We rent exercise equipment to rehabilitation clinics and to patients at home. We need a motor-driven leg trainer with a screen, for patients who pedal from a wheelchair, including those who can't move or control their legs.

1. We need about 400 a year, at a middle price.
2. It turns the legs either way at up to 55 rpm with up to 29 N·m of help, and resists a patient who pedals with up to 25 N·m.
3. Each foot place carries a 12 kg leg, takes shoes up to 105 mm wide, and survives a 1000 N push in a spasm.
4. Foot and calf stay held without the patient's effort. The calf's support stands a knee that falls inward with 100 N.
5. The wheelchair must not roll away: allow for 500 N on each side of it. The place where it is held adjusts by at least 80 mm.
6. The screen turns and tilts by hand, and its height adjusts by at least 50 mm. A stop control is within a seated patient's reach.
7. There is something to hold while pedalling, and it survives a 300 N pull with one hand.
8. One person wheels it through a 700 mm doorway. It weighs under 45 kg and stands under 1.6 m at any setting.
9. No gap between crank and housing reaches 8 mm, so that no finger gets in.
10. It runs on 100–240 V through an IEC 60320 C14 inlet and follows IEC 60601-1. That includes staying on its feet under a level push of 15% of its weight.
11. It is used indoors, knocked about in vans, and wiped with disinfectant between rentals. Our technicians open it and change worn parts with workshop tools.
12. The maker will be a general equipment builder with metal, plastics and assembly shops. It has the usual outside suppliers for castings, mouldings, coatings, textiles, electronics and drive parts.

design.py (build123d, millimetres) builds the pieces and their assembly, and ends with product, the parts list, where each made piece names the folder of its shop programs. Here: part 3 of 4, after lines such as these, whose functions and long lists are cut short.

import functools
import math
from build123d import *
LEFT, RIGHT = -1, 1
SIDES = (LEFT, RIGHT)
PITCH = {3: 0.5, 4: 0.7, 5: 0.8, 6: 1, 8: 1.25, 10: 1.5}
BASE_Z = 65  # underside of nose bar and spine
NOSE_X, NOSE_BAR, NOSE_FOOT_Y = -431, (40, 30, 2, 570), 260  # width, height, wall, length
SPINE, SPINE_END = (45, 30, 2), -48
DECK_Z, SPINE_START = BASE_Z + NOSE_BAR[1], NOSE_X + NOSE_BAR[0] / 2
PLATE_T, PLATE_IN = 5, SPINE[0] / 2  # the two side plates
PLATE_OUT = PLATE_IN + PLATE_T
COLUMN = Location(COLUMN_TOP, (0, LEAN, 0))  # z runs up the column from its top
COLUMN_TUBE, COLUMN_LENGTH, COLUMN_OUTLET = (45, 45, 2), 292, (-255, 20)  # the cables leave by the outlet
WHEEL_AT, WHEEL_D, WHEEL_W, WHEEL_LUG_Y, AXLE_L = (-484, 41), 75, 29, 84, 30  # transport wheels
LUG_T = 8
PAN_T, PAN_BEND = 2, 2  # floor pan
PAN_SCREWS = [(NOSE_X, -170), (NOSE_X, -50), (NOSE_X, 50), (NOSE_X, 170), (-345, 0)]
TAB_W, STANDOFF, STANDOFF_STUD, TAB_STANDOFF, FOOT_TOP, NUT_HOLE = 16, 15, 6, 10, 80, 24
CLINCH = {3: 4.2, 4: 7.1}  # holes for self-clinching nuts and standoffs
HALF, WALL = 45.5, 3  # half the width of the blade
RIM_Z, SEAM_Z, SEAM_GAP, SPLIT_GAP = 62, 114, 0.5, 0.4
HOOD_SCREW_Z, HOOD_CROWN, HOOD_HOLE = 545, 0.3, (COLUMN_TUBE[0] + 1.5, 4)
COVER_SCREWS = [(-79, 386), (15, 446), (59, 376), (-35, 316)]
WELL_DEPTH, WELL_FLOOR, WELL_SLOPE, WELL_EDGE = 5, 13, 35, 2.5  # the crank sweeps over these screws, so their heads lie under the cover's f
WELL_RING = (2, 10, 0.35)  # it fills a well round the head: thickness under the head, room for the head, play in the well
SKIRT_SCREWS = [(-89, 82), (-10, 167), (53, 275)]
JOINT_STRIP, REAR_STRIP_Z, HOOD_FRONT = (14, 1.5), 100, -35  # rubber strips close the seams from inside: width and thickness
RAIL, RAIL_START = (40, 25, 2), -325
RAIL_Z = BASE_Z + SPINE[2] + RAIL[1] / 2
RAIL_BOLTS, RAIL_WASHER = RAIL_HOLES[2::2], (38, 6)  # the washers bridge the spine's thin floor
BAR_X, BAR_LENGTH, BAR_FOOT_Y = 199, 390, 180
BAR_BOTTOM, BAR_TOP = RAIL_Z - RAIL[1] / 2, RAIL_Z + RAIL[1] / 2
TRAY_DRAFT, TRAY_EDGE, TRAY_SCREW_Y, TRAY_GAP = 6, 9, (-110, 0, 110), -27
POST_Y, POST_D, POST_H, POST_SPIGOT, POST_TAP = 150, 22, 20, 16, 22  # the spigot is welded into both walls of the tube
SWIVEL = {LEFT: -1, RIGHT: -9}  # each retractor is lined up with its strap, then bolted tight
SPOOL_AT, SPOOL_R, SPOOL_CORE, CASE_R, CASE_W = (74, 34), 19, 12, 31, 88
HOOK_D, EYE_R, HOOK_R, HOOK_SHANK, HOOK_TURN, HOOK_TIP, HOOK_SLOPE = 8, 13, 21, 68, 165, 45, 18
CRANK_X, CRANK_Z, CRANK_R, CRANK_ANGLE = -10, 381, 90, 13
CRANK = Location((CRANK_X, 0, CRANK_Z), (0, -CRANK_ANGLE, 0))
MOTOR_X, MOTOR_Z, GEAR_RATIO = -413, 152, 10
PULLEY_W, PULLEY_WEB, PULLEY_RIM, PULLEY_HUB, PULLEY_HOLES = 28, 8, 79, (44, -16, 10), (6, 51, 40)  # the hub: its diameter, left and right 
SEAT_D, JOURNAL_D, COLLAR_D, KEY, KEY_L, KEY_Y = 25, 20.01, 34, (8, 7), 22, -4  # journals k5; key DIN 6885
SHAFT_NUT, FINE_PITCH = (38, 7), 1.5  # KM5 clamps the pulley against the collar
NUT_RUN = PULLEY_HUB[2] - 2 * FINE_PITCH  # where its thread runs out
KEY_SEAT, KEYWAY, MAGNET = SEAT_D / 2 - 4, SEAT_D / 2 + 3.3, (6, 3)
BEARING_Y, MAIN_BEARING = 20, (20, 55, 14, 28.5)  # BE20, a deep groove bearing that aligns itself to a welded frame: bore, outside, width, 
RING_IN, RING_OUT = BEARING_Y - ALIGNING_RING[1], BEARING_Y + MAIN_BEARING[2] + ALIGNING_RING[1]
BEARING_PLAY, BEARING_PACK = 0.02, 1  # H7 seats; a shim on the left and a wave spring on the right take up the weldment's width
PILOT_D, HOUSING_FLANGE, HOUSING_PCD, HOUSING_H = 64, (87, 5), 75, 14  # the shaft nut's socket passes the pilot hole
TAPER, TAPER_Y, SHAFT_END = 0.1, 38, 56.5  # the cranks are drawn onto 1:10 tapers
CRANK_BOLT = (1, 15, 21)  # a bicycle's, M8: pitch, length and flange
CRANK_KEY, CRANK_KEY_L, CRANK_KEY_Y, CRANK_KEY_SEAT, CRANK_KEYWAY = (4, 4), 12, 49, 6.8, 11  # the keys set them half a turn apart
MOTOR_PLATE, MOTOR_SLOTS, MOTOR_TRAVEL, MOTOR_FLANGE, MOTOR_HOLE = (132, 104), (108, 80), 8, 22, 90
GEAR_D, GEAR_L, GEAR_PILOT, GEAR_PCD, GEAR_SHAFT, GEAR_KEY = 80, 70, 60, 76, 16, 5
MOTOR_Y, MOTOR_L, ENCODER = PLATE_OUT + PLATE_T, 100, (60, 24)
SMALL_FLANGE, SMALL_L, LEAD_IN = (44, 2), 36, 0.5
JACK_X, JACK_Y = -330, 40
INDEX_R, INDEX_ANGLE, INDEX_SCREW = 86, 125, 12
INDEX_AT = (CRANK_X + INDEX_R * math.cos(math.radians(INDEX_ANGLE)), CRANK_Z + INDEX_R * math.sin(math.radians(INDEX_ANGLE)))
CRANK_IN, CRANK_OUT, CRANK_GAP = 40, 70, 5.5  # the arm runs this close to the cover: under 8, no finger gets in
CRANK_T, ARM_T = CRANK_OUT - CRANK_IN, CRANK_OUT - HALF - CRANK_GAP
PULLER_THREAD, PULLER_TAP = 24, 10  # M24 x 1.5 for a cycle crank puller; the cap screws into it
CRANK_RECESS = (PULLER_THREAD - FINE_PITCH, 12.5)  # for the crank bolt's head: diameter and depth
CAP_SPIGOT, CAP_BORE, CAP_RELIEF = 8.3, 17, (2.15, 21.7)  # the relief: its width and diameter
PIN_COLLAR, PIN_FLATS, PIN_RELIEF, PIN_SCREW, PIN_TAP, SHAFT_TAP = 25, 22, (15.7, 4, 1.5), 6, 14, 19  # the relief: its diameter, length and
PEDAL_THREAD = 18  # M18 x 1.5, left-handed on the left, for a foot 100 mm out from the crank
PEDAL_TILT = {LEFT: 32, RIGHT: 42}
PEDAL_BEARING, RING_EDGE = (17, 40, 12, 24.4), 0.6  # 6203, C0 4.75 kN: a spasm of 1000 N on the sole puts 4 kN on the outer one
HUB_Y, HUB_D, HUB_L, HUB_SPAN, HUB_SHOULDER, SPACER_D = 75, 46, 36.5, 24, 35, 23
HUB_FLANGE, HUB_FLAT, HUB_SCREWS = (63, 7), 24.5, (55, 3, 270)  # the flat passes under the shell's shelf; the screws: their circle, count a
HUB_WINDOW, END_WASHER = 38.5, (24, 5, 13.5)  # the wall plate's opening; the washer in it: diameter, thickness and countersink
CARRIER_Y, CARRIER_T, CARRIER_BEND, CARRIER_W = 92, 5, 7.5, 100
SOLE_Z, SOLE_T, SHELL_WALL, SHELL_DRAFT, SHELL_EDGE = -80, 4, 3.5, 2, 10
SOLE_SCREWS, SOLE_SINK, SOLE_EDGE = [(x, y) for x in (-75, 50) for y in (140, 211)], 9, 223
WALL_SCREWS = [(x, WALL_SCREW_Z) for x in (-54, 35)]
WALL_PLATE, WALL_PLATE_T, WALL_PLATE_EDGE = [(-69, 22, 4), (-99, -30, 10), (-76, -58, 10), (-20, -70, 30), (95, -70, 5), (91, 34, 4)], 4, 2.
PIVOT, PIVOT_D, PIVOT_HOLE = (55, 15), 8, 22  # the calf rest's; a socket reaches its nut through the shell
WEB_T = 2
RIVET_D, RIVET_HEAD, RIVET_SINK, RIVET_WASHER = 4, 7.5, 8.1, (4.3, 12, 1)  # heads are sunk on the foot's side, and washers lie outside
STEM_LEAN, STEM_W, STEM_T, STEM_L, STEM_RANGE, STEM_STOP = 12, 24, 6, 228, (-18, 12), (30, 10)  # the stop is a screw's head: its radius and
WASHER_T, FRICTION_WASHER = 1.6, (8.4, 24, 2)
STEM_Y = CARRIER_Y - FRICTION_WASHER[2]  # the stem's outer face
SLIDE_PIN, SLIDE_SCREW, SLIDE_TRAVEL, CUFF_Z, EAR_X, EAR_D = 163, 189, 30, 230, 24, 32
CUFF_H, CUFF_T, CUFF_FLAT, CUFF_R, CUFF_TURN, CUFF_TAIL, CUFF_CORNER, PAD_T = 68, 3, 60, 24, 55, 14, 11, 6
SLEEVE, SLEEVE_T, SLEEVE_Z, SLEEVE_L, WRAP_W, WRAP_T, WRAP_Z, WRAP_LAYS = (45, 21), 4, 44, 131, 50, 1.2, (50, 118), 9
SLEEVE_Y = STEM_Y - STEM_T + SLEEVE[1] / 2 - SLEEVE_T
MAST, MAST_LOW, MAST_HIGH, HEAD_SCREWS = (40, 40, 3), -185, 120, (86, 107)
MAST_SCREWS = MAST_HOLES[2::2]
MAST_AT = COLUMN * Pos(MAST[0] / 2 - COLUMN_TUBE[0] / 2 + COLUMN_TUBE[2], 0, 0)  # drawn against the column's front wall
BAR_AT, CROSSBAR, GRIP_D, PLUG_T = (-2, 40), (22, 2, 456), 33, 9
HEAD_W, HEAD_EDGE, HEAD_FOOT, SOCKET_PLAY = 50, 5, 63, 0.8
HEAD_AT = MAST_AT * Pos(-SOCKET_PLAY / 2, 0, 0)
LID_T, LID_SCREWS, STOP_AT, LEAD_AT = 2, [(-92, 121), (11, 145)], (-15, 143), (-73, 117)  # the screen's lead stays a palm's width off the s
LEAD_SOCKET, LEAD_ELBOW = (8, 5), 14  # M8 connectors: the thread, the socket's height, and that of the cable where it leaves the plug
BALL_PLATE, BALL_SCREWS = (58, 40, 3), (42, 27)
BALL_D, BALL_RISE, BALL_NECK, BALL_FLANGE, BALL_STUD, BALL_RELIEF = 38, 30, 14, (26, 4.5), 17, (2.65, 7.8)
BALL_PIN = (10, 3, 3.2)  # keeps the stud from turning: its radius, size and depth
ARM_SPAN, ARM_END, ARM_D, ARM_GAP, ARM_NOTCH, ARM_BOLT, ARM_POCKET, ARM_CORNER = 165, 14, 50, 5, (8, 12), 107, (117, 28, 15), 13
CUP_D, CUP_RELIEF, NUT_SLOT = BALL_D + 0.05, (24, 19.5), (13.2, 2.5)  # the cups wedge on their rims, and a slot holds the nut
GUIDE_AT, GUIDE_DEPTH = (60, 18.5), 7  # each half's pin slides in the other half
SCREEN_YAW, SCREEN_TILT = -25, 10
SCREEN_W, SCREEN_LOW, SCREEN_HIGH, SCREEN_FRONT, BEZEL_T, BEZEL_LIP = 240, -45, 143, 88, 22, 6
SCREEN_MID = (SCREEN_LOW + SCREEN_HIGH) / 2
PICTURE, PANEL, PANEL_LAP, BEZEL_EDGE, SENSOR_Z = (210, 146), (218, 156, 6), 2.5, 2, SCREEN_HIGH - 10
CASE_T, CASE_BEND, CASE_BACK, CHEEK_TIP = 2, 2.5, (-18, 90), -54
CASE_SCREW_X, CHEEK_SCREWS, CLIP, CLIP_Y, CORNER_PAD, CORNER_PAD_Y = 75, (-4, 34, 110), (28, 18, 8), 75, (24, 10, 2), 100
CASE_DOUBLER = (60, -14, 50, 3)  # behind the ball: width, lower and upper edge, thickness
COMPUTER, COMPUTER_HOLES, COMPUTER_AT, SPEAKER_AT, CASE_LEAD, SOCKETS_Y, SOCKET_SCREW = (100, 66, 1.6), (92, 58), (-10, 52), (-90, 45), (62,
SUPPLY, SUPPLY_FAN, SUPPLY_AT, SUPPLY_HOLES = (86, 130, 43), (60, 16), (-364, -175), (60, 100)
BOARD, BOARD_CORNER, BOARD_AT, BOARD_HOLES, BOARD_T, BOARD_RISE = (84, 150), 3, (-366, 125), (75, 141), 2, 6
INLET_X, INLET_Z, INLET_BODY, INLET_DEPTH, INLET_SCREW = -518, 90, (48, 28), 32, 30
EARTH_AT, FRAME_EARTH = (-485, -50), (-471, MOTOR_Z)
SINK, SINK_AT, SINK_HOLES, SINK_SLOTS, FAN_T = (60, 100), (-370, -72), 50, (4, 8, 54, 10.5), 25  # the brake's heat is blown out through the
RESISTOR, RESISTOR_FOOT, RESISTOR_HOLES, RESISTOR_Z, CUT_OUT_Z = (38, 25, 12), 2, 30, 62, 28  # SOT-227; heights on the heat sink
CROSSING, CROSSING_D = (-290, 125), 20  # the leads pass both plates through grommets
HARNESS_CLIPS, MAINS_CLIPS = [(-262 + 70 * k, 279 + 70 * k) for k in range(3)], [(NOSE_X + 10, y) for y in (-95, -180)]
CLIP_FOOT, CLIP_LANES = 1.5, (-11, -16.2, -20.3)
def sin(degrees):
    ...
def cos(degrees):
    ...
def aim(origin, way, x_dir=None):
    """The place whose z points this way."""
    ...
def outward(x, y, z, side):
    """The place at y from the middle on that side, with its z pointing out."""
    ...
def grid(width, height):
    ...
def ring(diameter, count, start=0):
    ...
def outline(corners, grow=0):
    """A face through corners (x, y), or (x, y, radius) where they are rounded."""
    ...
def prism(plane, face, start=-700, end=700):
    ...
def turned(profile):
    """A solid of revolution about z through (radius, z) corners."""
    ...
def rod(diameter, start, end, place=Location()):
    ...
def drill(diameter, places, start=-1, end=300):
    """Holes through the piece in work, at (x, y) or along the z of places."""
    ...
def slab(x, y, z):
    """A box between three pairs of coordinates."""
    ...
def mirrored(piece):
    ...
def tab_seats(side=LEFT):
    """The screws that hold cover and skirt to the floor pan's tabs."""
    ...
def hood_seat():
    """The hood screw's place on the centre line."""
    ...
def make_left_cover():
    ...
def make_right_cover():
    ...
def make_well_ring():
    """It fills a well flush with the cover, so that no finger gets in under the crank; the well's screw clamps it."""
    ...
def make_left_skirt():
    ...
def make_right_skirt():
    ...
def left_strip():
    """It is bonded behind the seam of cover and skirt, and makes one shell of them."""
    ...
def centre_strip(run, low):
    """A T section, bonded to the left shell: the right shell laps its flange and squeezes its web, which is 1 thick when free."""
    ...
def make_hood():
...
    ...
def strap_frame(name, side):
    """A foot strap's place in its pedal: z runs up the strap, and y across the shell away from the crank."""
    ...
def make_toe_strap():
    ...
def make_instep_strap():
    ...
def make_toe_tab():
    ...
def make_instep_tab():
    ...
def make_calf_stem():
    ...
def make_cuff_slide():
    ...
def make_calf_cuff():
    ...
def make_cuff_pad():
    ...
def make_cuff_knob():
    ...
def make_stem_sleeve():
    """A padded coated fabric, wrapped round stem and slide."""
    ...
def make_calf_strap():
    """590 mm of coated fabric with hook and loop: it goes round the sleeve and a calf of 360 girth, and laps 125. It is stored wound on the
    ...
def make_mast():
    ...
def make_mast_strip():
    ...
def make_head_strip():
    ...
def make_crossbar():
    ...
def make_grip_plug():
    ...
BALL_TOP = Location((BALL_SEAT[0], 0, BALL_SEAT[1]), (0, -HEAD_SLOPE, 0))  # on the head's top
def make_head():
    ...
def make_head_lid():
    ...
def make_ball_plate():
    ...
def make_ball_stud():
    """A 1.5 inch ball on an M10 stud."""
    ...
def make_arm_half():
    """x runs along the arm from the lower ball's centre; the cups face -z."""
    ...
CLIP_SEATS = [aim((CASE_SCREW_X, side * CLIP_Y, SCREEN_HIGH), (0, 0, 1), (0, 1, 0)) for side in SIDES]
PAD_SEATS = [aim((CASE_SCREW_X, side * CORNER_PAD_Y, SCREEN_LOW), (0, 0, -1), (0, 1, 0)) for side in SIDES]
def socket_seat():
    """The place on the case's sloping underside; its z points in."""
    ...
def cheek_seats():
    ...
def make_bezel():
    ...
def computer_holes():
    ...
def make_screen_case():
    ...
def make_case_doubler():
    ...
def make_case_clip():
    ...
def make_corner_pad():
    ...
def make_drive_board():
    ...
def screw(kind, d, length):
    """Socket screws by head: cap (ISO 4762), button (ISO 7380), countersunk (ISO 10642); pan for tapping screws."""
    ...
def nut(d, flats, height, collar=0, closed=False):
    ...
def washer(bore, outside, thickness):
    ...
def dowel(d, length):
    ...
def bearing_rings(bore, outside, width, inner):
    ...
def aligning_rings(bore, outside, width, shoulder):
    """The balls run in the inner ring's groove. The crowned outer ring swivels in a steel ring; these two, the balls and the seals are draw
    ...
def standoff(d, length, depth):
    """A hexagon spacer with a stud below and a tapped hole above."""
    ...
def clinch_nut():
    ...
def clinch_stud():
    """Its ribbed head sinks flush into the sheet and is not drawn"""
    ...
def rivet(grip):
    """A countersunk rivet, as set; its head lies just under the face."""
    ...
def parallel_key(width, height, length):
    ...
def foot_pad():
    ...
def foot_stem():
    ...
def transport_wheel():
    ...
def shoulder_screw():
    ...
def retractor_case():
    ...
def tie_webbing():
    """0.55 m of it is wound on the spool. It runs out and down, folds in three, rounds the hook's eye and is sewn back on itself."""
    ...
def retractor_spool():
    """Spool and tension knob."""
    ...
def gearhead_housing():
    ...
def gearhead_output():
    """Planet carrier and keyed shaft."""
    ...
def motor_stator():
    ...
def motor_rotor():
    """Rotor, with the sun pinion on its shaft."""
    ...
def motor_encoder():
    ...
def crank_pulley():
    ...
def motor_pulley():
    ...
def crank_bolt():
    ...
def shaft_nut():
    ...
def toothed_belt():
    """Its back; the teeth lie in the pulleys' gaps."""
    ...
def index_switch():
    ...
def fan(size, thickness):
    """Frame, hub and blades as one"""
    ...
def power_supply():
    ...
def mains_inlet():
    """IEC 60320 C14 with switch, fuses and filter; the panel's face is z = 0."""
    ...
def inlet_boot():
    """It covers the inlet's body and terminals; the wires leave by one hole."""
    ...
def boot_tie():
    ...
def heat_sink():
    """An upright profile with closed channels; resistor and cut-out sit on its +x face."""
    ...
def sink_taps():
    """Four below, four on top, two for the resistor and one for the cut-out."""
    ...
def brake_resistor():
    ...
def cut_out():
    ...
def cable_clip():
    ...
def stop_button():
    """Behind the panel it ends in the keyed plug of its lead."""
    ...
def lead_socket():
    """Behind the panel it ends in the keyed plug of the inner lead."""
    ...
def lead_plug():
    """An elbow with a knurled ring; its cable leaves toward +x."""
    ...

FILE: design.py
def grommet(hole, wall):
    r = hole / 2
    with BuildPart() as part:
        add(turned([(r - 2, 2), (r + 2, 2), (r + 2, 0), (r, 0), (r, -wall), (r + 0.8, -wall), (r - 0.5, -wall - 2), (r - 2, -wall - 2)]))
    return part.part


def thumb_screw():
    with BuildPart() as part:
        add(turned([(0, -2 * STEM_T), (3, -2 * STEM_T), (3, 0), (7, 0), (7, 3), (11, 3), (11, 11, 2), (0, 11)]))
    return part.part


def wing_knob():
    with BuildPart() as part:
        add([rod(20, 0, 22), prism(Plane.XZ, outline([(-12, 10), (12, 10), (33, 18, 4), (33, 33, 5), (0, 28, 20), (-33, 33, 5), (-33, 18, 4)]), -6, 6), rod(8, -55, 0)])
    return part.part


def touch_panel():
    with BuildPart() as part:
        with BuildSketch():
            RectangleRounded(*PANEL[:2], 3)
        extrude(amount=-PANEL[2])
    return part.part


def screen_computer():
    with BuildPart() as part:
        add([slab((-COMPUTER[0] / 2, COMPUTER[0] / 2), (-COMPUTER[1] / 2, COMPUTER[1] / 2), (0, COMPUTER[2])), slab((-16, 16), (-14, 18), (0, 10)), slab((22, 40), (-33, -23), (0, 9)), slab((-40, -24), (-33, -25), (0, 7)), slab((-20, 20), (25, 31), (0, 4))])
        drill(3.2, grid(*COMPUTER_HOLES))
    return part.part


def socket_block():
    """USB and oximeter sockets under the screen."""
    with BuildPart() as part:
        add(prism(Plane.XY, outline([(-9, -32, 3), (9, -32, 3), (9, 32, 3), (-9, 32, 3)]), -11, 0))
        add([slab((-3, 3), (-18, -5), (-11, -3)), rod(9, -11, -3, Pos(0, 11))], mode=Mode.SUBTRACT)
        drill(3, [(0, side * SOCKET_SCREW) for side in SIDES], -7)
    return part.part


# ======== Places
def pedal(side):
    """A pedal's frame, in the middle plane on its pin's axis."""
    return Location((CRANK * Pos(0, 0, side * CRANK_R)).position, (0, PEDAL_TILT[side], 0))


def stem(side):
    return pedal(side) * Location((PIVOT[0], 0, PIVOT[1]), (0, STEM_LEAN, 0))


def on_stem(side, y, z=0):
    """For the calf rest's flat pieces: y up the stem, z away from the crank."""
    return stem(side) * aim((0, side * y, z), (0, side, 0), (-side, 0, 0))


def on_crank(side, y, reach=0):
    return CRANK * aim((0, side * y, side * reach), (0, side, 0), (0, 0, side))


def retractor(side):
    return Location((BAR_X, side * POST_Y, BAR_TOP + POST_H), (0, 0, SWIVEL[side]))


def upright(y):
    """For flat pieces drawn in x and z: their underside lies at y, and they stand toward -y."""
    return Plane.XZ.offset(-y).location


def down(x, y, z):
    return aim((x, y, z), (0, 0, -1))


FLIP = Rot(180, 0, 0)
LOWER_BALL = (HEAD_AT * BALL_TOP * Pos(0, 0, BALL_PLATE[2] + BALL_RISE)).position
UPPER_BALL = LOWER_BALL + Vector(0, 0, ARM_SPAN)
ARM = Location(LOWER_BALL, (0, 0, SCREEN_YAW))
SCREEN = Location(UPPER_BALL, (0, 0, SCREEN_YAW)) * Rot(0, -SCREEN_TILT, 0)
MOTOR = outward(MOTOR_X, MOTOR_Y, MOTOR_Z, RIGHT)
SHAFT = on_crank(RIGHT, 0)
INLET = aim((INLET_X, 0, INLET_Z), (-1, 0, 0), (0, -1, 0))
HEAT_SINK = Location((*SINK_AT, BASE_Z))
ON_SINK = lambda z: HEAT_SINK * aim((SINK[0] / 2, 0, z), (1, 0, 0), (0, 1, 0))
ON_LID = lambda at, rise=0: HEAD_AT * outward(at[0], HEAD_W / 2 + LID_T + rise, at[1], RIGHT)
IN_CASE = lambda at, rise=0: SCREEN * aim((BALL_RISE + rise, *at), (1, 0, 0), (0, 1, 0))

if __name__ == "__main__":
    feet = [(NOSE_X, side * NOSE_FOOT_Y, BASE_Z) for side in SIDES] + [(BAR_X, side * BAR_FOOT_Y, BAR_BOTTOM) for side in SIDES]
    cover_seats = [outward(x, HALF - WELL_DEPTH, z, side) for side in SIDES for x, z in COVER_SCREWS]
    skirt_seats = [outward(x, HALF, z, side) for side in SIDES for x, z in SKIRT_SCREWS]
    pan_seats = tab_seats(LEFT) + tab_seats(RIGHT)
    small_seats = skirt_seats + [hood_seat()] + pan_seats
    housings = [Pos(CRANK_X, 0, CRANK_Z) * Rot(0, -20, 0) * outward(0, PLATE_OUT, 0, side) for side in SIDES]
    clip_seats = [aim((x, PLATE_OUT, z), (0, 1, 0), (-1, 0, -1)) for x, z in HARNESS_CLIPS] + [aim((x, y, DECK_Z), (0, 0, 1), (0, -1, 0)) for x, y in MAINS_CLIPS]
    ball_seats = [HEAD_AT * BALL_TOP * Pos(0, 0, BALL_PLATE[2]), IN_CASE((0, 0)) * FLIP]
    frame_earth, resistor = outward(FRAME_EARTH[0], PLATE_OUT, FRAME_EARTH[1], LEFT), ON_SINK(RESISTOR_Z)
    lead_seats = [ON_LID(LEAD_AT) * Rot(0, 0, 200), IN_CASE(CASE_LEAD) * FLIP * Rot(0, 0, 90)]
    motor_slots = [MOTOR * Pos(*p) for p in grid(*MOTOR_SLOTS)]
    main_inner, main_outer = aligning_rings(*MAIN_BEARING)
    pedal_inner, pedal_outer = bearing_rings(*PEDAL_BEARING)
    pedal_bearings = [pedal(side) * outward(0, HUB_Y + y, 0, side) for side in SIDES for y in (0, HUB_SPAN)]
    pin_ends = [pedal(side) * outward(0, HUB_Y + HUB_SPAN + PEDAL_BEARING[2], 0, side) for side in SIDES]
    side_plate, wheel_lug, post, housing, crank_cap = make_side_plate(), make_wheel_lug(), make_retractor_post(), make_bearing_housing(), make_crank_cap()
    hub, pedal_spacer, pedal_washer, wall_spacer, rail_washer = make_pedal_hub(), make_pedal_spacer(), make_pedal_washer(), make_wall_spacer(), make_rail_washer()
    toe_tab, instep_tab, well_ring = make_toe_tab(), make_instep_tab(), make_well_ring()
    toe_strap, instep_strap, calf_strap, tie_strap, hook = make_toe_strap(), make_instep_strap(), make_calf_strap(), tie_webbing(), make_hook()
    calf_stem, slide, cuff, pad, cuff_knob, sleeve = make_calf_stem(), make_cuff_slide(), make_calf_cuff(), make_cuff_pad(), make_cuff_knob(), make_stem_sleeve()
    plug, ball_stud, arm_half, clip, corner_pad = make_grip_plug(), make_ball_stud(), make_arm_half(), make_case_clip(), make_corner_pad()
    rubber_pad, foot, wheel, axle, case, spool = foot_pad(), foot_stem(), transport_wheel(), shoulder_screw(), retractor_case(), retractor_spool()
    big_standoff, small_standoff, board_standoff = standoff(5, STANDOFF - WELL_DEPTH, 7), standoff(4, STANDOFF, 10), standoff(3, BOARD_RISE, 4.5)
    inlet_nut, harness_clip, plate_grommet = clinch_nut(), cable_clip(), grommet(CROSSING_D, PLATE_T)
    strap_rivet, plate_rivet = (rivet(SHELL_WALL + lining + WEB_T + RIVET_WASHER[2]) for lining in (0, WALL_PLATE_T))
    crank_key, crank_screw, socket, elbow = parallel_key(*CRANK_KEY, CRANK_KEY_L), crank_bolt(), lead_socket(), lead_plug()
    thumb, grip_length = thumb_screw(), CROSSBAR[2] / 2 - MAST[1] / 2 - 3

    assembly = Compound(children=[
        Location((NOSE_X, 0, BASE_Z + NOSE_BAR[1] / 2)) * make_nose_bar(),  # Nose bar-1
        Location((0, 0, BASE_Z + SPINE[1] / 2)) * make_spine(),  # Spine-1
        *[upright(y) * side_plate for y in (-PLATE_IN, PLATE_OUT)],  # Side plate
        COLUMN * make_column(),  # Column-1
        *[Pos(WHEEL_AT[0], 0, WHEEL_AT[1]) * upright(y) * wheel_lug for y in (-WHEEL_LUG_Y, WHEEL_LUG_Y + LUG_T)],  # Wheel lug
        aim((JACK_X, JACK_Y, MOTOR_Z), (1, 0, 0), (0, 1, 0)) * make_jack_lug(),  # Jack lug-1
        hood_seat() * Pos(0, 0, -WALL - HOOD_CROWN - STANDOFF - PLATE_T) * make_hood_strap(),  # Hood strap-1
        *[down(*at) * nut(10, 17, 8) for at in feet],  # Weld nut
        *[Pos(x, y, 0) * foot for x, y, z in feet],  # Foot stem
        *[Pos(x, y, 0) * rubber_pad for x, y, z in feet],  # Foot pad
        *[down(x, y, z - 8) * nut(10, 16, 5) for x, y, z in feet],  # Foot nut
        *[outward(WHEEL_AT[0], WHEEL_LUG_Y + LUG_T + (AXLE_L - WHEEL_W) / 2, WHEEL_AT[1], side) * wheel for side in SIDES],  # Transport wheel
        *[outward(WHEEL_AT[0], WHEEL_LUG_Y + LUG_T, WHEEL_AT[1], side) * axle for side in SIDES],  # Wheel axle
        *[outward(WHEEL_AT[0], WHEEL_LUG_Y, WHEEL_AT[1], side) * FLIP * nut(8, 13, 4) for side in SIDES],  # Axle nut
        Location((0, 0, RAIL_Z)) * make_rail(),  # Rail-1
        Location((0, 0, BAR_BOTTOM + RAIL[2])) * make_rail_strip(),  # Rail strip-1
        Location((BAR_X, 0, RAIL_Z)) * make_floor_tube(),  # Floor tube-1
        *[Pos(BAR_X, side * POST_Y, BAR_TOP) * post for side in SIDES],  # Retractor post
        *[down(x, 0, BASE_Z) * rail_washer for x in RAIL_BOLTS],  # Rail washer
        *[down(x, 0, BASE_Z - RAIL_WASHER[1]) * screw("button", 8, 20) for x in RAIL_BOLTS],  # Rail bolt
        Location((BAR_X, 0, 0)) * make_bar_tray(),  # Bar tray-1
        Location((BAR_X, 0, 0)) * make_bar_cover(),  # Bar cover-1
        *[down(BAR_X, y, BAR_BOTTOM - WALL) * screw("pan", 4.2, 13) for y in TRAY_SCREW_Y],  # Tray screw
        *[retractor(side) * case for side in SIDES],  # Retractor case
        *[retractor(side) * outward(SPOOL_AT[0], 0, SPOOL_AT[1], RIGHT) * spool for side in SIDES],  # Retractor spool
        *[retractor(side) * Pos(0, 0, 6) * washer(10.5, 30, 2.5) for side in SIDES],  # Retractor washer
        *[retractor(side) * Pos(0, 0, 8.5) * screw("cap", 10, 25) for side in SIDES],  # Retractor bolt
        *[retractor(side) * tie_strap for side in SIDES],  # Tie strap

        *[retractor(side) * Location(TIE_END, (0, HOOK_SLOPE, 0)) * hook for side in SIDES],  # Hook
        SHAFT * make_crankshaft(),  # Crankshaft-1
        SHAFT * Pos(KEY_SEAT, 0, KEY_Y) * parallel_key(*KEY, KEY_L),  # Pulley key-1
        SHAFT * crank_pulley(),  # Crank pulley-1
        SHAFT * Pos(INDEX_R, 0, PULLEY_W / 2) * washer(0, *MAGNET),  # Index magnet-1
        on_crank(RIGHT, PULLEY_HUB[2]) * shaft_nut(),  # Shaft nut-1
        *[on_crank(side, BEARING_Y) * main_inner for side in SIDES],  # Main bearing inner
        *[on_crank(side, BEARING_Y) * main_outer for side in SIDES],  # Main bearing outer
        on_crank(LEFT, RING_OUT) * washer(45, MAIN_BEARING[1], BEARING_PACK),  # Bearing shim-1
        on_crank(RIGHT, RING_OUT) * washer(47, 54, BEARING_PACK),  # Bearing spring-1
        *[place * housing for place in housings],  # Bearing housing
        *[place * Pos(*p, HOUSING_FLANGE[1]) * screw("cap", 5, 10) for place in housings for p in ring(HOUSING_PCD, 4)],  # Housing screw
        MOTOR * Pos(0, 0, -PLATE_T) * make_motor_plate(),  # Motor plate-1
        MOTOR * gearhead_housing(),  # Gearhead housing-1
        MOTOR * gearhead_output(),  # Gearhead output-1
        MOTOR * Pos(0, 0, GEAR_L) * motor_stator(),  # Motor stator-1
        MOTOR * Pos(0, 0, GEAR_L) * motor_rotor(),  # Motor rotor-1
        MOTOR * Pos(0, 0, GEAR_L + MOTOR_L) * motor_encoder(),  # Motor encoder-1
        *[MOTOR * down(*p, -PLATE_T) * screw("button", 6, 14) for p in ring(GEAR_PCD, 4, 45)],  # Gearhead screw
        outward(MOTOR_X, -PULLEY_W / 2, MOTOR_Z, RIGHT) * motor_pulley(),  # Motor pulley-1
        outward(MOTOR_X, PULLEY_W / 2, MOTOR_Z, LEFT) * make_pulley_flange(),  # Pulley flange-1
        outward(MOTOR_X, PULLEY_W / 2 + SMALL_FLANGE[1], MOTOR_Z, LEFT) * screw("button", 5, 12),  # Flange screw-1
        *[place * washer(5.3, 10, 1) for place in motor_slots],  # Slot washer
        *[place * Pos(0, 0, 1) * screw("cap", 5, 12) for place in motor_slots],  # Slot screw
        aim((MOTOR_X + MOTOR_PLATE[0] / 2 + 2 * PLATE_T + 1 + 25, JACK_Y, MOTOR_Z), (1, 0, 0)) * screw("cap", 6, 25),  # Jack screw-1
        aim((JACK_X + LUG_T, JACK_Y, MOTOR_Z), (1, 0, 0)) * nut(6, 10, 3),  # Jack nut-1
        Location() * toothed_belt(),  # Belt-1
        outward(INDEX_AT[0], PLATE_OUT, INDEX_AT[1], RIGHT) * index_switch(),  # Index switch-1
        outward(INDEX_AT[0] + INDEX_SCREW, PLATE_OUT + 6, INDEX_AT[1], RIGHT) * screw("button", 4, 10),  # Index screw-1
        Location() * make_floor_pan(),  # Floor pan-1
        *[down(x, y, BASE_Z - PAN_T) * screw("pan", 4.2, 9.5) for x, y in PAN_SCREWS],  # Pan screw
        Location((*SUPPLY_AT, BASE_Z)) * power_supply(),  # Power supply-1
        *[down(x, y, BASE_Z - PAN_T) * screw("button", 4, 8) for x, y in supply_holes()],  # Supply screw
        *[down(x, y, BASE_Z + BOARD_RISE) * board_standoff for x, y in board_holes()],  # Board standoff
        Location((*BOARD_AT, BASE_Z + BOARD_RISE)) * make_drive_board(),  # Drive board-1
        *[Pos(x, y, BASE_Z + BOARD_RISE + BOARD_T) * nut(3, 5.5, 2.4) for x, y in board_holes()],  # Board nut
        *[down(x, y, BASE_Z - PAN_T) * screw("button", 3, 6) for x, y in board_holes()],  # Board screw
        INLET * mains_inlet(),  # Mains inlet-1
        *[INLET * Pos(side * INLET_SCREW, 0, 3) * screw("button", 3, 8) for side in SIDES],  # Inlet screw
        *[INLET * down(side * INLET_SCREW, 0, -PAN_T) * inlet_nut for side in SIDES],  # Inlet nut
        INLET * inlet_boot(),  # Inlet boot-1
        INLET * Pos(0, 0, -16) * boot_tie(),  # Boot tie-1
        Location((*EARTH_AT, BASE_Z - PAN_T)) * clinch_stud(),  # Earth stud-1
        *[place * washer(4.3, 9, 0.8) for place in (*(Pos(*EARTH_AT, BASE_Z + rise) for rise in (0, 4, 4.8)), frame_earth * Pos(0, 0, 0.5))],  # Earth terminal
        *[Pos(*EARTH_AT, BASE_Z + rise) * nut(4, 7, 3.2) for rise in (0.8, 5.6)],  # Earth nut
        frame_earth * washer(4.3, 8, 0.5),  # Toothed washer-1
        frame_earth * Pos(0, 0, 1.3) * screw("button", 4, 6),  # Earth screw-1
        HEAT_SINK * heat_sink(),  # Heat sink-1
        *[down(x, y, BASE_Z - PAN_T) * screw("button", 4, 10) for x, y in sink_holes()],  # Sink screw
        HEAT_SINK * Pos(0, 0, SINK[1]) * fan(SINK[0], FAN_T),  # Fan-1
        *[Pos(x, y, BASE_Z + SINK[1] + FAN_T) * screw("cap", 4, 35) for x, y in sink_holes()],  # Fan screw
        ON_SINK(CUT_OUT_Z) * cut_out(),  # Thermal cut-out-1
        resistor * brake_resistor(),  # Brake resistor-1
        *[resistor * Pos(side * RESISTOR_HOLES / 2, 0, RESISTOR_FOOT) * screw("button", 4, 8) for side in SIDES],  # Resistor screw
        COLUMN * aim((-COLUMN_TUBE[0] / 2, 0, COLUMN_OUTLET[0]), (-1, 0, 0)) * grommet(COLUMN_OUTLET[1], COLUMN_TUBE[2]),  # Grommet-1
        *[outward(CROSSING[0], PLATE_OUT, CROSSING[1], side) * plate_grommet for side in SIDES],  # Plate grommet
        *[seat * harness_clip for seat in clip_seats],  # Cable clip
        *[seat * Pos(0, 0, CLIP_FOOT) * screw("button", 4, 6) for seat in clip_seats[:3]],  # Harness screw
        *[seat * Pos(0, 0, CLIP_FOOT) * screw("pan", 4.2, 9.5) for seat in clip_seats[3:]],  # Mains clip screw
        *[seat * Pos(0, 0, WELL_DEPTH - WALL - STANDOFF) * big_standoff for seat in cover_seats],  # Cover standoff
        *[seat * Pos(0, 0, -WALL - STANDOFF) * small_standoff for seat in skirt_seats + [hood_seat() * Pos(0, 0, -HOOD_CROWN)]],  # Skirt standoff
        *[seat * Pos(0, 0, -WALL - TAB_STANDOFF - PAN_T) * washer(4, CLINCH[4], TAB_STANDOFF + PAN_T) for seat in pan_seats],  # Tab standoff
        Location() * make_left_skirt(),  # Left skirt-1
        Location() * make_right_skirt(),  # Right skirt-1
        Location() * make_left_cover(),  # Left cover-1
        Location() * make_right_cover(),  # Right cover-1
        Location() * left_strip(),  # Left strip-1
        Location() * mirrored(left_strip()),  # Right strip-1
        Location() * centre_strip((-600, HOOD_FRONT), SEAM_Z - JOINT_STRIP[0] / 2),  # Ridge strip-1
        Location() * centre_strip((HOOD_FRONT, 300), REAR_STRIP_Z),  # Rear strip-1
        COLUMN * make_hood(),  # Hood-1
        *[seat * well_ring for seat in cover_seats],  # Well ring
        *[seat * Pos(0, 0, WELL_RING[0]) * screw("button", 5, 10) for seat in cover_seats],  # Cover screw
        *[seat * screw("button", 4, 10) for seat in small_seats],  # Skirt screw
        *[on_crank(side, CRANK_KEY_Y, CRANK_KEY_SEAT) * crank_key for side in SIDES],  # Crank key
        on_crank(LEFT, CRANK_IN) * make_left_crank(),  # Left crank-1
        on_crank(RIGHT, CRANK_IN) * make_crank(),  # Crank-1
        *[on_crank(side, CRANK_OUT - CRANK_RECESS[1]) * crank_screw for side in SIDES],  # Crank screw
        *[on_crank(side, CRANK_OUT) * crank_cap for side in SIDES],  # Crank cap
        on_crank(LEFT, CRANK_OUT, CRANK_R) * make_left_pedal_pin(),  # Left pedal pin-1
        on_crank(RIGHT, CRANK_OUT, CRANK_R) * make_pedal_pin(),  # Pedal pin-1
        *[place * pedal_inner for place in pedal_bearings],  # Pedal bearing inner
        *[place * pedal_outer for place in pedal_bearings],  # Pedal bearing outer
        *[pedal(side) * outward(0, HUB_Y + PEDAL_BEARING[2], 0, side) * pedal_spacer for side in SIDES],  # Pedal spacer
        *[place * pedal_washer for place in pin_ends],  # Pedal washer
        *[place * Pos(0, 0, END_WASHER[1]) * screw("countersunk", PIN_SCREW, 16) for place in pin_ends],  # Pedal screw
        *[pedal(side) * aim((0, side * HUB_Y, 0), (0, side, 0), (-side, 0, 0)) * hub for side in SIDES],  # Pedal hub
        pedal(LEFT) * make_left_carrier(),  # Left carrier-1
        pedal(RIGHT) * make_right_carrier(),  # Right carrier-1
        *[pedal(side) * outward(x, CARRIER_Y, z, side) * FLIP * screw("cap", 4, 12) for side in SIDES for x, z in ring(*HUB_SCREWS)],  # Hub screw
        pedal(LEFT) * make_left_shell(),  # Left shell-1
        pedal(RIGHT) * make_right_shell(),  # Right shell-1
        pedal(LEFT) * on_wall(0, 0, False, LEFT) * make_left_wall_plate(),  # Left wall plate-1
        pedal(RIGHT) * on_wall(0, 0, False, RIGHT) * make_right_wall_plate(),  # Right wall plate-1
        *[pedal(side) * Pos(x, side * y, SOLE_Z) * screw("countersunk", 4, 8) for side in SIDES for x, y in SOLE_SCREWS],  # Sole screw
        *[pedal(side) * outward(x, CARRIER_Y + CARRIER_T, z, side) * wall_spacer for side in SIDES for x, z in WALL_SCREWS],  # Wall spacer
        *[pedal(side) * outward(x, CARRIER_Y + CARRIER_T + wall_gap(z + 5) + SHELL_WALL + WALL_PLATE_T, z, side) * screw("countersunk", 4, 25) for side in SIDES for x, z in WALL_SCREWS],  # Wall screw
        *[pedal(side) * strap_frame("toe", side) * toe_strap for side in SIDES],  # Toe strap
        *[pedal(side) * strap_frame("toe", side) * toe_tab for side in SIDES],  # Toe tab
        *[pedal(side) * strap_frame("instep", side) * instep_strap for side in SIDES],  # Instep strap
        *[pedal(side) * strap_frame("instep", side) * instep_tab for side in SIDES],  # Instep tab
        *[pedal(side) * seat * Pos(0, 0, WEB_T) * washer(*RIVET_WASHER) for side in SIDES for seat in rivet_seats(side)],  # Rivet washer
        *[pedal(side) * seat * Pos(0, 0, WEB_T + RIVET_WASHER[2]) * plate_rivet for side in SIDES for seat in rivet_seats(side, [False])],  # Plate rivet
        *[pedal(side) * seat * Pos(0, 0, WEB_T + RIVET_WASHER[2]) * strap_rivet for side in SIDES for seat in rivet_seats(side, [True])],  # Strap rivet
        *[pedal(side) * outward(STOP_SCREW[0], CARRIER_Y, STOP_SCREW[1], side) * FLIP * screw("cap", 6, 16) for side in SIDES],  # Stem stop screw
        *[pedal(side) * outward(STOP_SCREW[0], CARRIER_Y + CARRIER_T, STOP_SCREW[1], side) * nut(6, 10, 5.2, 1.8) for side in SIDES],  # Stem stop nut
        *[stem(side) * outward(0, STEM_Y, 0, side) * washer(*FRICTION_WASHER) for side in SIDES],  # Friction washer
        *[stem(side) * outward(0, STEM_Y - STEM_T - WASHER_T, 0, side) * washer(8.4, 16, WASHER_T) for side in SIDES],  # Pivot washer
        *[stem(side) * outward(0, STEM_Y - STEM_T - WASHER_T, 0, side) * FLIP * screw("button", PIVOT_D, 30) for side in SIDES],  # Pivot bolt
        *[stem(side) * outward(0, CARRIER_Y + CARRIER_T, 0, side) * washer(8.4, 16, 0.5) for side in SIDES],  # Pivot spring
        *[stem(side) * outward(0, CARRIER_Y + CARRIER_T + 0.5, 0, side) * nut(8, 13, 6.8, 2.4) for side in SIDES],  # Pivot nut
        *[stem(side) * upright(-STEM_Y + STEM_T if side == LEFT else STEM_Y) * calf_stem for side in SIDES],  # Calf stem
        *[stem(side) * Pos(0, side * SLEEVE_Y, SLEEVE_Z) * Rot(0, 0, 90 - side * 90) * sleeve for side in SIDES],  # Stem sleeve
        *[stem(side) * Pos(0, side * SLEEVE_Y, z) * Rot(0, 0, 90 + side * 90) * calf_strap for side in SIDES for z in WRAP_Z],  # Calf strap
        *[on_stem(side, STEM_Y) * slide for side in SIDES],  # Cuff slide
        *[on_stem(side, STEM_Y - STEM_T, SLIDE_PIN) * dowel(6, 2 * STEM_T) for side in SIDES],  # Slide pin
        *[on_stem(side, STEM_Y - STEM_T, SLIDE_SCREW) * FLIP * thumb for side in SIDES],  # Thumb screw
        *[on_stem(side, STEM_Y + STEM_T, CUFF_Z) * cuff for side in SIDES],  # Calf cuff
        *[on_stem(side, STEM_Y + STEM_T, CUFF_Z) * pad for side in SIDES],  # Cuff pad
        *[on_stem(side, STEM_Y, CUFF_Z) * Pos(ear * EAR_X, 0, 0) * FLIP * cuff_knob for side in SIDES for ear in SIDES],  # Cuff knob
        *[on_stem(side, STEM_Y + STEM_T + CUFF_T, CUFF_Z) * Pos(ear * EAR_X, 0, 0) * screw("countersunk", 4, 16) for side in SIDES for ear in SIDES],  # Cuff screw
        MAST_AT * make_mast(),  # Mast-1
        MAST_AT * aim((MAST[2] - MAST[0] / 2, 0, 0), (1, 0, 0), (0, 0, 1)) * make_mast_strip(),  # Mast strip-1
        MAST_AT * aim((MAST[0] / 2 - MAST[2], 0, 0), (-1, 0, 0), (0, 0, 1)) * make_head_strip(),  # Head strip-1
        *[COLUMN * aim((-COLUMN_TUBE[0] / 2, 0, z), (-1, 0, 0)) * screw("button", 6, 12) for z in MAST_SCREWS],  # Mast screw
        MAST_AT * outward(BAR_AT[0], 0, BAR_AT[1], RIGHT) * make_crossbar(),  # Crossbar-1
        *[MAST_AT * outward(BAR_AT[0], CROSSBAR[2] / 2 - grip_length, BAR_AT[1], side) * washer(CROSSBAR[0], GRIP_D, grip_length) for side in SIDES],  # Grip
        *[MAST_AT * outward(BAR_AT[0], CROSSBAR[2] / 2, BAR_AT[1], side) * plug for side in SIDES],  # Grip plug
        HEAD_AT * make_head(),  # Head-1
        *[HEAD_AT * aim((HEAD_W / 2, 0, z), (1, 0, 0)) * screw("button", 6, 14) for z in HEAD_SCREWS],  # Head screw
        HEAD_AT * upright(HEAD_W / 2 + LID_T) * make_head_lid(),  # Head lid-1
        *[ON_LID(at) * screw("button", 3, 8) for at in LID_SCREWS],  # Lid screw
        ON_LID(STOP_AT) * stop_button(),  # Stop button-1
        ON_LID(STOP_AT, -LID_T) * FLIP * nut(16, 19, 4),  # Stop nut-1
        *[seat * socket for seat in lead_seats],  # Lead socket
        *[seat * down(0, 0, -wall) * nut(LEAD_SOCKET[0], 10, 2.5) for seat, wall in zip(lead_seats, (LID_T, CASE_T))],  # Socket nut
        *[seat * elbow for seat in lead_seats],  # Lead plug
        HEAD_AT * BALL_TOP * make_ball_plate(),  # Ball plate-1
        *[HEAD_AT * BALL_TOP * Pos(*p, BALL_PLATE[2]) * screw("cap", 4, 10) for p in grid(*BALL_SCREWS)],  # Ball plate screw
        *[seat * ball_stud for seat in ball_seats],  # Ball stud
        *[seat * Pos(BALL_PIN[0], 0, BALL_PIN[2] - 6) * washer(1.8, BALL_PIN[1], 6) for seat in ball_seats],  # Ball pin
        *[place * nut(10, 16, 8.4, 3) for place in (HEAD_AT * BALL_TOP * FLIP, IN_CASE((0, 0), CASE_T + CASE_DOUBLER[3]))],  # Ball nut
        *[ARM * aim((0, 0, 0), (0, side, 0), (0, 0, 1)) * arm_half for side in SIDES],  # Arm half
        *[ARM * aim((0, 0, 0), (0, side, 0), (0, 0, 1)) * Pos(*GUIDE_AT, ARM_GAP / 2 + GUIDE_DEPTH - 17) * dowel(4, 16) for side in SIDES],  # Guide pin
        ARM * outward(0, ARM_D / 2 - 1, ARM_BOLT, RIGHT) * washer(8.4, 24, 2),  # Knob washer-1
        ARM * aim((0, ARM_D / 2 + 1, ARM_BOLT), (0, 1, 0), (sin(12), 0, cos(12))) * wing_knob(),  # Wing knob-1
        ARM * outward(0, ARM_D / 2 - 1 - NUT_SLOT[1], ARM_BOLT, LEFT) * nut(8, 13, 6.4, 9.6, True),  # Arm nut-1
        SCREEN * make_screen_case(),  # Screen case-1
        IN_CASE((0, 0), CASE_T) * make_case_doubler(),  # Case doubler-1
        SCREEN * make_bezel(),  # Bezel-1
        IN_CASE((0, SCREEN_MID), SCREEN_FRONT - PANEL_LAP - BALL_RISE) * touch_panel(),  # Touch panel-1
        *[IN_CASE(at) * washer(3, 4.2, CASE_T + BOARD_RISE) for at in computer_holes()],  # Computer standoff
        IN_CASE(COMPUTER_AT, CASE_T + BOARD_RISE) * screen_computer(),  # Screen computer-1
        *[IN_CASE(at, CASE_T + BOARD_RISE + COMPUTER[2]) * screw("button", 3, 6) for at in computer_holes()],  # Computer screw
        IN_CASE(SPEAKER_AT, CASE_T) * washer(0, 28, 8),  # Speaker-1
        SCREEN * socket_seat() * socket_block(),  # Socket block-1
        *[SCREEN * socket_seat() * Pos(0, side * SOCKET_SCREW, CASE_T) * screw("button", 3, 8) for side in SIDES],  # Socket screw
        *[SCREEN * seat * screw("pan", 2.9, 9.5) for seat in cheek_seats()],  # Cheek screw
        *[SCREEN * seat * clip for seat in CLIP_SEATS],  # Case clip
        *[SCREEN * seat * Pos(0, 0, CLIP[2]) * screw("pan", 2.9, 19) for seat in CLIP_SEATS],  # Clip screw
        *[SCREEN * seat * corner_pad for seat in PAD_SEATS],  # Corner pad
        *[SCREEN * seat * Pos(0, 0, CORNER_PAD[2]) * screw("pan", 2.9, 13) for seat in PAD_SEATS],  # Pad screw
    ])


    def copies(name, *numbers):
        return [f"{name}-{n}" for n in numbers or (1,)]

    def every(name, count):
        return copies(name, *range(1, count + 1))

    def sided(side, name, count=1):
        """The copies of one side; the left side's come first."""
        return every(name, 2 * count)[:count] if side == LEFT else every(name, 2 * count)[count:]

    def made(material, finish, **more):
        return {"material": material, "finish": finish, **more}

    def thread(male, d, start, end, at=(0, 0), pitch=None):
        return {"male": male, "d": d, "pitch": pitch or PITCH[d], "from": [*at, start], "to": [*at, end]}

    def unit(name, material, finish, grams, *threads):
        return {"bought": name, "material": material, "finish": finish, "grams": grams, "threads": list(threads)}

    S235, STAINLESS, ALUMINIUM, SHEET_AL = "mild steel S235", "stainless steel 304", "aluminium 6061-T6", "aluminium 5052-H32"
    WHITE, WHITE_ABS, GREY_ABS, ZINC = "#f2f1ef paint", "#f2f1ef plastic", "#8b868e plastic", "zinc steel"
    GEARMOTOR = "brushless DC motor 24 V 250 W 3000 rpm 0.8 Nm with 10:1 planetary gearbox and encoder"
    MAIN_BEARINGS, STRIP = "self-aligning deep groove ball bearing BE20 with steel aligning ring, sealed 2RS, 20 x 55 x 16, C0 6.6 kN", "self-adhesive EPDM joint strip 14 x 1.5"
    RETRACTOR, FOOT = "wheelchair tie-down retractor with spring, ratchet, tension knob and 0.7 m of 38 mm webbing", "levelling foot M10 x 70 with 38 mm rubber pad"
    # The fabric of straps and sleeves is coated with polyurethane, so that it can be wiped.
    made_pieces = {
        **{name: made(S235, WHITE) for name in ("Nose bar", "Spine", "Side plate", "Column", "Wheel lug", "Jack lug", "Hood strap")},
        **{name: made(STAINLESS, STAINLESS) for name in ("Rail", "Rail strip", "Floor tube", "Retractor post", "Mast", "Mast strip", "Head strip", "Crossbar")},
        **{name: made("ABS", WHITE_ABS) for name in ("Left cover", "Right cover", "Hood", "Bar cover", "Bezel")},
        **{name: made("ABS", GREY_ABS) for name in ("Left skirt", "Right skirt", "Bar tray", "Left wall plate", "Right wall plate")},
        **{name: made("ABS", "#9c96a1 plastic") for name in ("Left shell", "Right shell")},
        **{name: made(ALUMINIUM, ALUMINIUM) for name in ("Bearing housing", "Pedal spacer", "Wall spacer", "Ball stud")},
        **{name: made(S235, ZINC) for name in ("Motor plate", "Pulley flange", "Rail washer")},
        **{name: made("structural steel S355", ZINC) for name in ("Left carrier", "Right carrier")},
        **{name: made("fabric", "#5a565e fabric") for name in ("Toe strap", "Toe tab", "Instep strap", "Instep tab")},
        **{name: made("acetal (POM)", "black plastic") for name in ("Case clip", "Corner pad")},
        "Calf stem": made("aluminium 7075-T6", "aluminium"),
        "Cuff knob": made(ALUMINIUM, "black paint"),
        "Case doubler": made(SHEET_AL, SHEET_AL),
        "Grip plug": made("ABS", "#3a393e plastic"),
        "Floor pan": made("galvanised steel DX51D", ZINC),
        "Hook": made("alloy steel 42CrMo4", "black paint"),
        "Crankshaft": made("alloy steel 42CrMo4", "blackened steel", threads=[thread(True, SEAT_D, BEARING_Y, NUT_RUN, pitch=FINE_PITCH), *(thread(False, 8, side * SHAFT_END, side * (SHAFT_END - SHAFT_TAP), pitch=CRANK_BOLT[0]) for side in SIDES)]),
        **{name: made("steel C45", "chrome", threads=[thread(False, PEDAL_THREAD, CRANK_T, CRANK_T - ARM_T, (CRANK_R, 0), FINE_PITCH), thread(False, PULLER_THREAD, CRANK_T, CRANK_T - PULLER_TAP, pitch=FINE_PITCH)]) for name in ("Left crank", "Crank")},
        **{name: made("alloy steel 42CrMo4", "blackened steel", threads=[thread(True, PEDAL_THREAD, -PIN_RELIEF[1], 0.5 - ARM_T, pitch=FINE_PITCH)]) for name in ("Left pedal pin", "Pedal pin")},
        "Pedal hub": made(ALUMINIUM, ALUMINIUM),
        "Pedal washer": made(STAINLESS, STAINLESS),
        "Crank cap": made("acetal (POM)", GREY_ABS, threads=[thread(True, PULLER_THREAD, -CAP_RELIEF[0], -CAP_SPIGOT, pitch=FINE_PITCH)]),
        "Well ring": made("acetal (POM)", WHITE_ABS),
        "Cuff slide": made(SHEET_AL, SHEET_AL),
        "Calf cuff": made("ABS", "#2e2d30 plastic"),
        "Cuff pad": made("foam", "#625f68 foam"),
        "Stem sleeve": made("fabric", "#3d3234 fabric"),
        "Calf strap": made("fabric", "#4d3a3c fabric"),
        "Head": made(ALUMINIUM, WHITE),
        "Head lid": made(SHEET_AL, WHITE),
        "Ball plate": made(SHEET_AL, WHITE),
        "Arm half": made(ALUMINIUM, "#8d888c paint"),
        "Screen case": made(SHEET_AL, WHITE),
        "Drive board": made("FR4", "green"),
    }
    # The shaft nut and every screw without a locking nut or washer go in with medium thread lock, except in plastics and on the earth terminals.
    standard = {
        "Foot nut": "ISO4035 M10", "Axle nut": "ISO4035 M8", "Rail bolt": "ISO7380 M8x20", "Tray screw": "TAPPING 4.2x13", "Retractor bolt": "ISO4762 M10x25", "Index magnet": "MAGNET 6x3",
        "Sink screw": "ISO7380 M4x10", "Fan screw": "ISO4762 M4x35", "Housing screw": "ISO4762 M5x10", "Gearhead screw": "ISO7380 M6x14", "Flange screw": "ISO7380 M5x12",
        "Slot washer": "ISO7089 M5", "Slot screw": "ISO4762 M5x12", "Jack screw": "ISO4762 M6x25", "Jack nut": "ISO4035 M6", "Index screw": "ISO7380 M4x10", "Pan screw": "TAPPING 4.2x9.5", "Supply screw": "ISO7380 M4x8",
        "Board nut": "ISO4032 M3", "Board screw": "ISO7380 M3x6", "Inlet screw": "ISO7380 M3x8", "Earth nut": "ISO4032 M4", "Resistor screw": "ISO7380 M4x8",
        "Inlet nut": "CLINCH M3", "Earth stud": "STUD M4x12", "Earth screw": "ISO7380 M4x6", "Harness screw": "ISO7380 M4x6", "Mains clip screw": "TAPPING 4.2x9.5", "Tab standoff": "STANDOFF M4x12",
        "Pedal screw": "ISO10642 M6x16", "Stem stop screw": "ISO4762 M6x16", "Stem stop nut": "ISO7040 M6", "Pivot spring": "DIN137 M8",
        "Cover screw": "ISO7380 M5x10", "Skirt screw": "ISO7380 M4x10", "Pedal bearing inner": "BEARING 6203", "Pedal bearing outer": "BEARING 6203",
        "Hub screw": "ISO4762 M4x12", "Sole screw": "ISO10642 M4x8", "Wall screw": "ISO10642 M4x25", "Pivot washer": "NYLON M8",
        "Pivot bolt": "ISO7380 M8x30", "Pivot nut": "ISO7040 M8", "Slide pin": "ISO2338 6x12", "Cuff screw": "ISO10642 M4x16", "Mast screw": "ISO7380 M6x12", "Head screw": "ISO7380 M6x14",
        "Lid screw": "ISO7380 M3x8", "Ball plate screw": "ISO4762 M4x10", "Ball nut": "ISO7040 M10", "Arm nut": "DIN1587 M8", "Computer standoff": "STANDOFF M3x8",
        "Computer screw": "ISO7380 M3x6", "Socket screw": "ISO7380 M3x8", "Cheek screw": "TAPPING 2.9x9.5", "Clip screw": "TAPPING 2.9x19", "Pad screw": "TAPPING 2.9x13", "Guide pin": "ISO2338 4x16",
    }
    bright = ("Cover screw", "Skirt screw", "Pedal screw", "Hub screw", "Sole screw", "Wall screw", "Stem stop screw", "Pivot bolt", "Mast screw", "Head screw", "Lid screw", "Ball plate screw",
              "Cheek screw", "Retractor bolt")  # zinc plated, where they show
    units = {
        "Weld nut": unit("hexagon weld nut DIN 929 M10", "steel", "steel", 10, thread(False, 10, 0, 8)),
        "Foot stem": unit(FOOT, "steel", ZINC, 48, thread(True, 10, 37, FOOT_TOP)),
        "Foot pad": unit(FOOT, "rubber", "#3a373c rubber", 24),
        "Transport wheel": unit("polyurethane wheel 75 x 25 with 10 mm plain bore, hub 29", "PA6", "dark grey plastic", 110),
        "Wheel axle": unit("shoulder screw ISO 7379 10 x 30, M8", "steel", "blackened steel", 33, thread(True, 8, 0, -13)),
        "Retractor case": unit(RETRACTOR, "steel", "chrome", 620),
        "Retractor spool": unit(RETRACTOR, "steel", "#4a464b paint", 210),
        "Tie strap": unit(RETRACTOR, "fabric", "#38353b fabric", 40),
        "Retractor washer": unit("large washer ISO 7093 M10", "steel", ZINC, 12),
        "Main bearing inner": unit(MAIN_BEARINGS, "steel", "steel", 30),
        "Main bearing outer": unit(MAIN_BEARINGS, "steel", "steel", 135),
        "Crank pulley": unit("toothed pulley HTD 120-5M-25, bore 25 H7 with keyway", "aluminium", "aluminium", 900),
        "Motor pulley": unit("toothed pulley HTD 24-5M-25 with one flange, bore 16 H7 with keyway", "steel", "blackened steel", 210),
        "Shaft nut": unit("slotted shaft nut DIN 981 KM5, M25 x 1.5", "steel", "blackened steel", 28, thread(False, SEAT_D, 0, SHAFT_NUT[1], pitch=FINE_PITCH)),
        "Pulley key": unit("parallel key DIN 6885 A 8 x 7 x 22", "steel", "steel", 9),
        "Crank key": unit("parallel key DIN 6885 A 4 x 4 x 12", "steel", "steel", 1.4),
        "Gearhead housing": unit(GEARMOTOR, "steel", "blackened steel", 1400, *(thread(False, 6, 0, 12, p) for p in ring(GEAR_PCD, 4, 45))),
        "Gearhead output": unit(GEARMOTOR, "steel", "steel", 600, thread(False, 5, 0.5 - MOTOR_Y - PULLEY_W / 2, 13.5 - MOTOR_Y - PULLEY_W / 2)),
        "Motor stator": unit(GEARMOTOR, "aluminium", "black paint", 1500),
        "Motor rotor": unit(GEARMOTOR, "steel", "steel", 600),
        "Motor encoder": unit(GEARMOTOR, "ABS", "black plastic", 80),
        "Belt": unit("toothed belt HTD 1300-5M-25", "rubber", "black rubber", 120),
        "Index switch": unit("Hall switch 5 V with flange", "PA6", "black plastic", 8),
        "Power supply": unit("enclosed medical power supply 100-240 V to 24 V 400 W with its own fan", "aluminium", "aluminium", 580, *(thread(False, 4, 0, 7, p) for p in grid(*SUPPLY_HOLES))),
        "Mains inlet": unit("mains inlet IEC 60320 C14 250 V 6 A with switch, two fuses and filter", "PA6", "black plastic", 75),

        "Inlet boot": unit("insulating boot for the mains inlet", "rubber", "black rubber", 11),
        "Boot tie": unit("cable tie 200 x 3.6", "PA6", "black plastic", 0.8),
        "Earth terminal": unit("ring terminal M4", "brass", "tin", 0.4),
        "Brake resistor": unit("thick-film brake resistor SOT-227 4.7 ohm 200 W", "aluminium", "black plastic", 30),
        "Heat sink": unit("forced-air heat sink 60 x 60 x 100, 0.4 K/W, tapped M4", "aluminium", "aluminium", 570,
                          *({"male": False, "d": 4, "pitch": PITCH[4], "from": list(tap.position), "to": list((tap * Pos(0, 0, -12 if k < 8 else -7.5)).position)} for k, tap in enumerate(sink_taps()))),
        "Fan": unit("fan 24 V 2.4 W, 60 x 25", "PA6", "black plastic", 65),
        "Thermal cut-out": unit("bimetal thermal cut-out 100 C on an M4 stud, break contact 24 V 3 A", "aluminium", "black plastic", 6, thread(True, 4, 0, -6)),
        **{name: unit(STRIP, "rubber", "#8b868e rubber", 35) for name in ("Left strip", "Right strip")},
        "Ridge strip": unit(STRIP + " with a web 1 x 3, 730 long", "rubber", "#f2f1ef rubber", 20),
        "Rear strip": unit(STRIP + " with a web 1 x 3, 490 long", "rubber", "#8b868e rubber", 13),
        "Grommet": unit("open rubber grommet for a 20 mm hole in 2 mm", "rubber", "black rubber", 1.5),
        "Plate grommet": unit("open rubber grommet for a 20 mm hole in 5 mm", "rubber", "black rubber", 2),
        "Cable clip": unit("screwed cable clip 15 x 7", "PA6", "white plastic", 1),
        "Toothed washer": unit("toothed lock washer DIN 6797 M4", "steel", ZINC, 0.1),
        "Bearing shim": unit("shim ring DIN 988 45 x 55 x 1", "steel", "steel", 6),
        "Bearing spring": unit("bearing preload wave washer 47 x 54 x 0.5, 3 high when free", "steel", "steel", 2),
        "Friction washer": unit("large nylon washer DIN 9021 M8", "PA6", "white plastic", 1),
        "Rivet washer": unit("large washer ISO 7093 M4", "steel", ZINC, 0.8),
        "Knob washer": unit("large washer ISO 7093 M8", "stainless steel", STAINLESS, 6),
        "Ball pin": unit("spring pin ISO 8752 3 x 6", "steel", "blackened steel", 0.2),
        "Cover standoff": unit("hexagon standoff M5 x 10, male and female", "steel", ZINC, 4, thread(True, 5, 0, -STANDOFF_STUD), thread(False, 5, STANDOFF - WELL_DEPTH, STANDOFF - WELL_DEPTH - 7)),
        "Skirt standoff": unit("hexagon standoff M4 x 15, male and female", "steel", ZINC, 4.5, thread(True, 4, 0, -STANDOFF_STUD), thread(False, 4, STANDOFF, STANDOFF - 10)),
        "Board standoff": unit("hexagon standoff M3 x 6, male and female", "steel", ZINC, 1.2, thread(True, 3, 0, -STANDOFF_STUD), thread(False, 3, BOARD_RISE, BOARD_RISE - 4.5)),
        "Crank screw": unit("crank bolt M8 x 1 x 15 with a 21 mm flange, class 10.9", "steel", "blackened steel", 15, thread(True, 8, 0, -CRANK_BOLT[1], pitch=CRANK_BOLT[0])),
        "Strap rivet": unit("countersunk solid rivet 4 x 12", "aluminium", "aluminium", 0.4) | {"set": True},
        "Plate rivet": unit("countersunk solid rivet 4 x 16", "aluminium", "aluminium", 0.6) | {"set": True},
        "Thumb screw": unit("knurled thumb screw M6 x 12", "steel", "black plastic", 9, thread(True, 6, 0, -2 * STEM_T)),
        "Grip": unit("foam grip for 22 mm tube, 205 long", "foam", "#4b4a50 foam", 22),
        "Stop button": unit("emergency stop switch 16 mm, latching, two break contacts 24 V 3 A, with keyed plug", "PA6", "#c0281e plastic", 22, thread(True, 16, 0, -10, pitch=1)),
        "Stop nut": unit("panel nut M16 x 1", "PA6", "black plastic", 1, thread(False, 16, 0, 4, pitch=1)),
        "Lead socket": unit("M8 panel socket, 4 poles 4 A, with keyed plug behind", "brass", "nickel", 7, thread(True, 8, 0, -9, pitch=1), thread(False, 8, LEAD_SOCKET[1], 0.5, pitch=1)),
        "Socket nut": unit("panel nut M8 x 1", "brass", "nickel", 1, thread(False, 8, 0, 2.5, pitch=1)),
        "Lead plug": unit("angled M8 plug, 4 poles 4 A, moulded on its cable", "PA6", "black plastic", 5, thread(True, 8, LEAD_SOCKET[1], 1, pitch=1)),
        "Wing knob": unit("wing knob with M8 x 55 stud", "steel", "#4a464b plastic", 45, thread(True, 8, 0, -55)),
        "Touch panel": unit("10 inch touch display 12 V 5 W", "glass", "#18255f plastic", 380),
        "Screen computer": unit("single-board computer 24 V 10 W with CAN and isolated oximeter input", "FR4", "green plastic", 75),
        "Speaker": unit("loudspeaker 28 mm 8 ohm 2 W", "steel", "black plastic", 9),
        "Socket block": unit("panel block with USB and oximeter sockets", "ABS", "#dcdad8 plastic", 14, *(thread(False, 3, 0, -7, (0, side * SOCKET_SCREW)) for side in SIDES)),
    }

    NAMES = {LEFT: "left", RIGHT: "right"}
    FOOT_WEBBING = ("Toe strap", "Instep strap", "Toe tab", "Instep tab")  # in the order of their rivets
    handed = lambda side, name: f"{NAMES[side].title()} {name}-1"
    threaded = lambda side, name: handed(side, name.lower()) if side == LEFT else f"{name}-1"  # the left one has a left-hand thread
    both = lambda *names: [copy for name in names for copy in every(name, 2)]
    first = lambda *names: [f"{name}-1" for name in names]
    kit = lambda side, *items: [copy for item in items for copy in (sided(side, *item) if isinstance(item, tuple) else sided(side, item))]
    one = lambda side, name: sided(side, name)[0]
    direction = lambda place, axis=(0, 0, 1): list(Plane(place).from_local_coords(Vector(axis)) - place.position)
    X, Y, Z = [1, 0, 0], [0, 1, 0], [0, 0, 1]
    back = lambda way: [-v for v in way]
    out = lambda side: [0, side, 0]

    bodies = {
        "frame": [],
        "crank": first("Crankshaft", "Pulley key", "Crank pulley", "Index magnet", "Shaft nut", "Left crank", "Crank", "Left pedal pin", "Pedal pin") + every("Pedal bearing inner", 4)
        + both("Main bearing inner", "Crank key", "Crank screw", "Crank cap", "Pedal spacer", "Pedal washer", "Pedal screw"),
        "gearhead output": first("Gearhead output", "Motor pulley", "Pulley flange", "Flange screw"),
        "motor rotor": first("Motor rotor"),
        "arm": both("Arm half", "Guide pin") + first("Wing knob", "Knob washer", "Arm nut"),
        "screen": first("Screen case", "Case doubler", "Bezel", "Touch panel", "Screen computer", "Speaker", "Socket block") + ["Ball stud-2", "Ball pin-2", "Ball nut-2", "Lead socket-2", "Socket nut-2", "Lead plug-2"] + every("Cheek screw", 6)
        + every("Computer standoff", 4) + every("Computer screw", 4) + both("Socket screw", "Case clip", "Clip screw", "Corner pad", "Pad screw"),
    }
    joints = [
        {"name": "crank", "type": "hinge", "on": "frame", "moves": "crank", "at": [CRANK_X, 0, CRANK_Z], "axis": Y},
        {"name": "gearhead", "type": "hinge", "on": "frame", "moves": "gearhead output", "at": list(MOTOR.position), "axis": Y},
        {"name": "motor rotor", "type": "hinge", "on": "frame", "moves": "motor rotor", "at": [MOTOR_X, MOTOR_Y + GEAR_L + MOTOR_L / 2, MOTOR_Z], "axis": Y},
        # Nothing but the screen's cable and the cups' rims stops the two balls; the ranges are those of use
        {"name": "swivel", "type": "ball", "on": "frame", "moves": "arm", "at": list(LOWER_BALL), "axis": Z, "range": {"tilt": [-5, 5], "lean": [-5, 5], "turn": [-90, 90]}, "holds_by": ["Arm half-1", "Ball stud-1"]},
        {"name": "screen", "type": "ball", "on": "arm", "moves": "screen", "at": list(UPPER_BALL), "axis": direction(ARM, Y), "range": {"tilt": [-3, 3], "lean": [-3, 3], "turn": [SCREEN_TILT - 45, SCREEN_TILT]}, "holds_by": ["Arm half-1", "Ball stud-2"]},
    ]
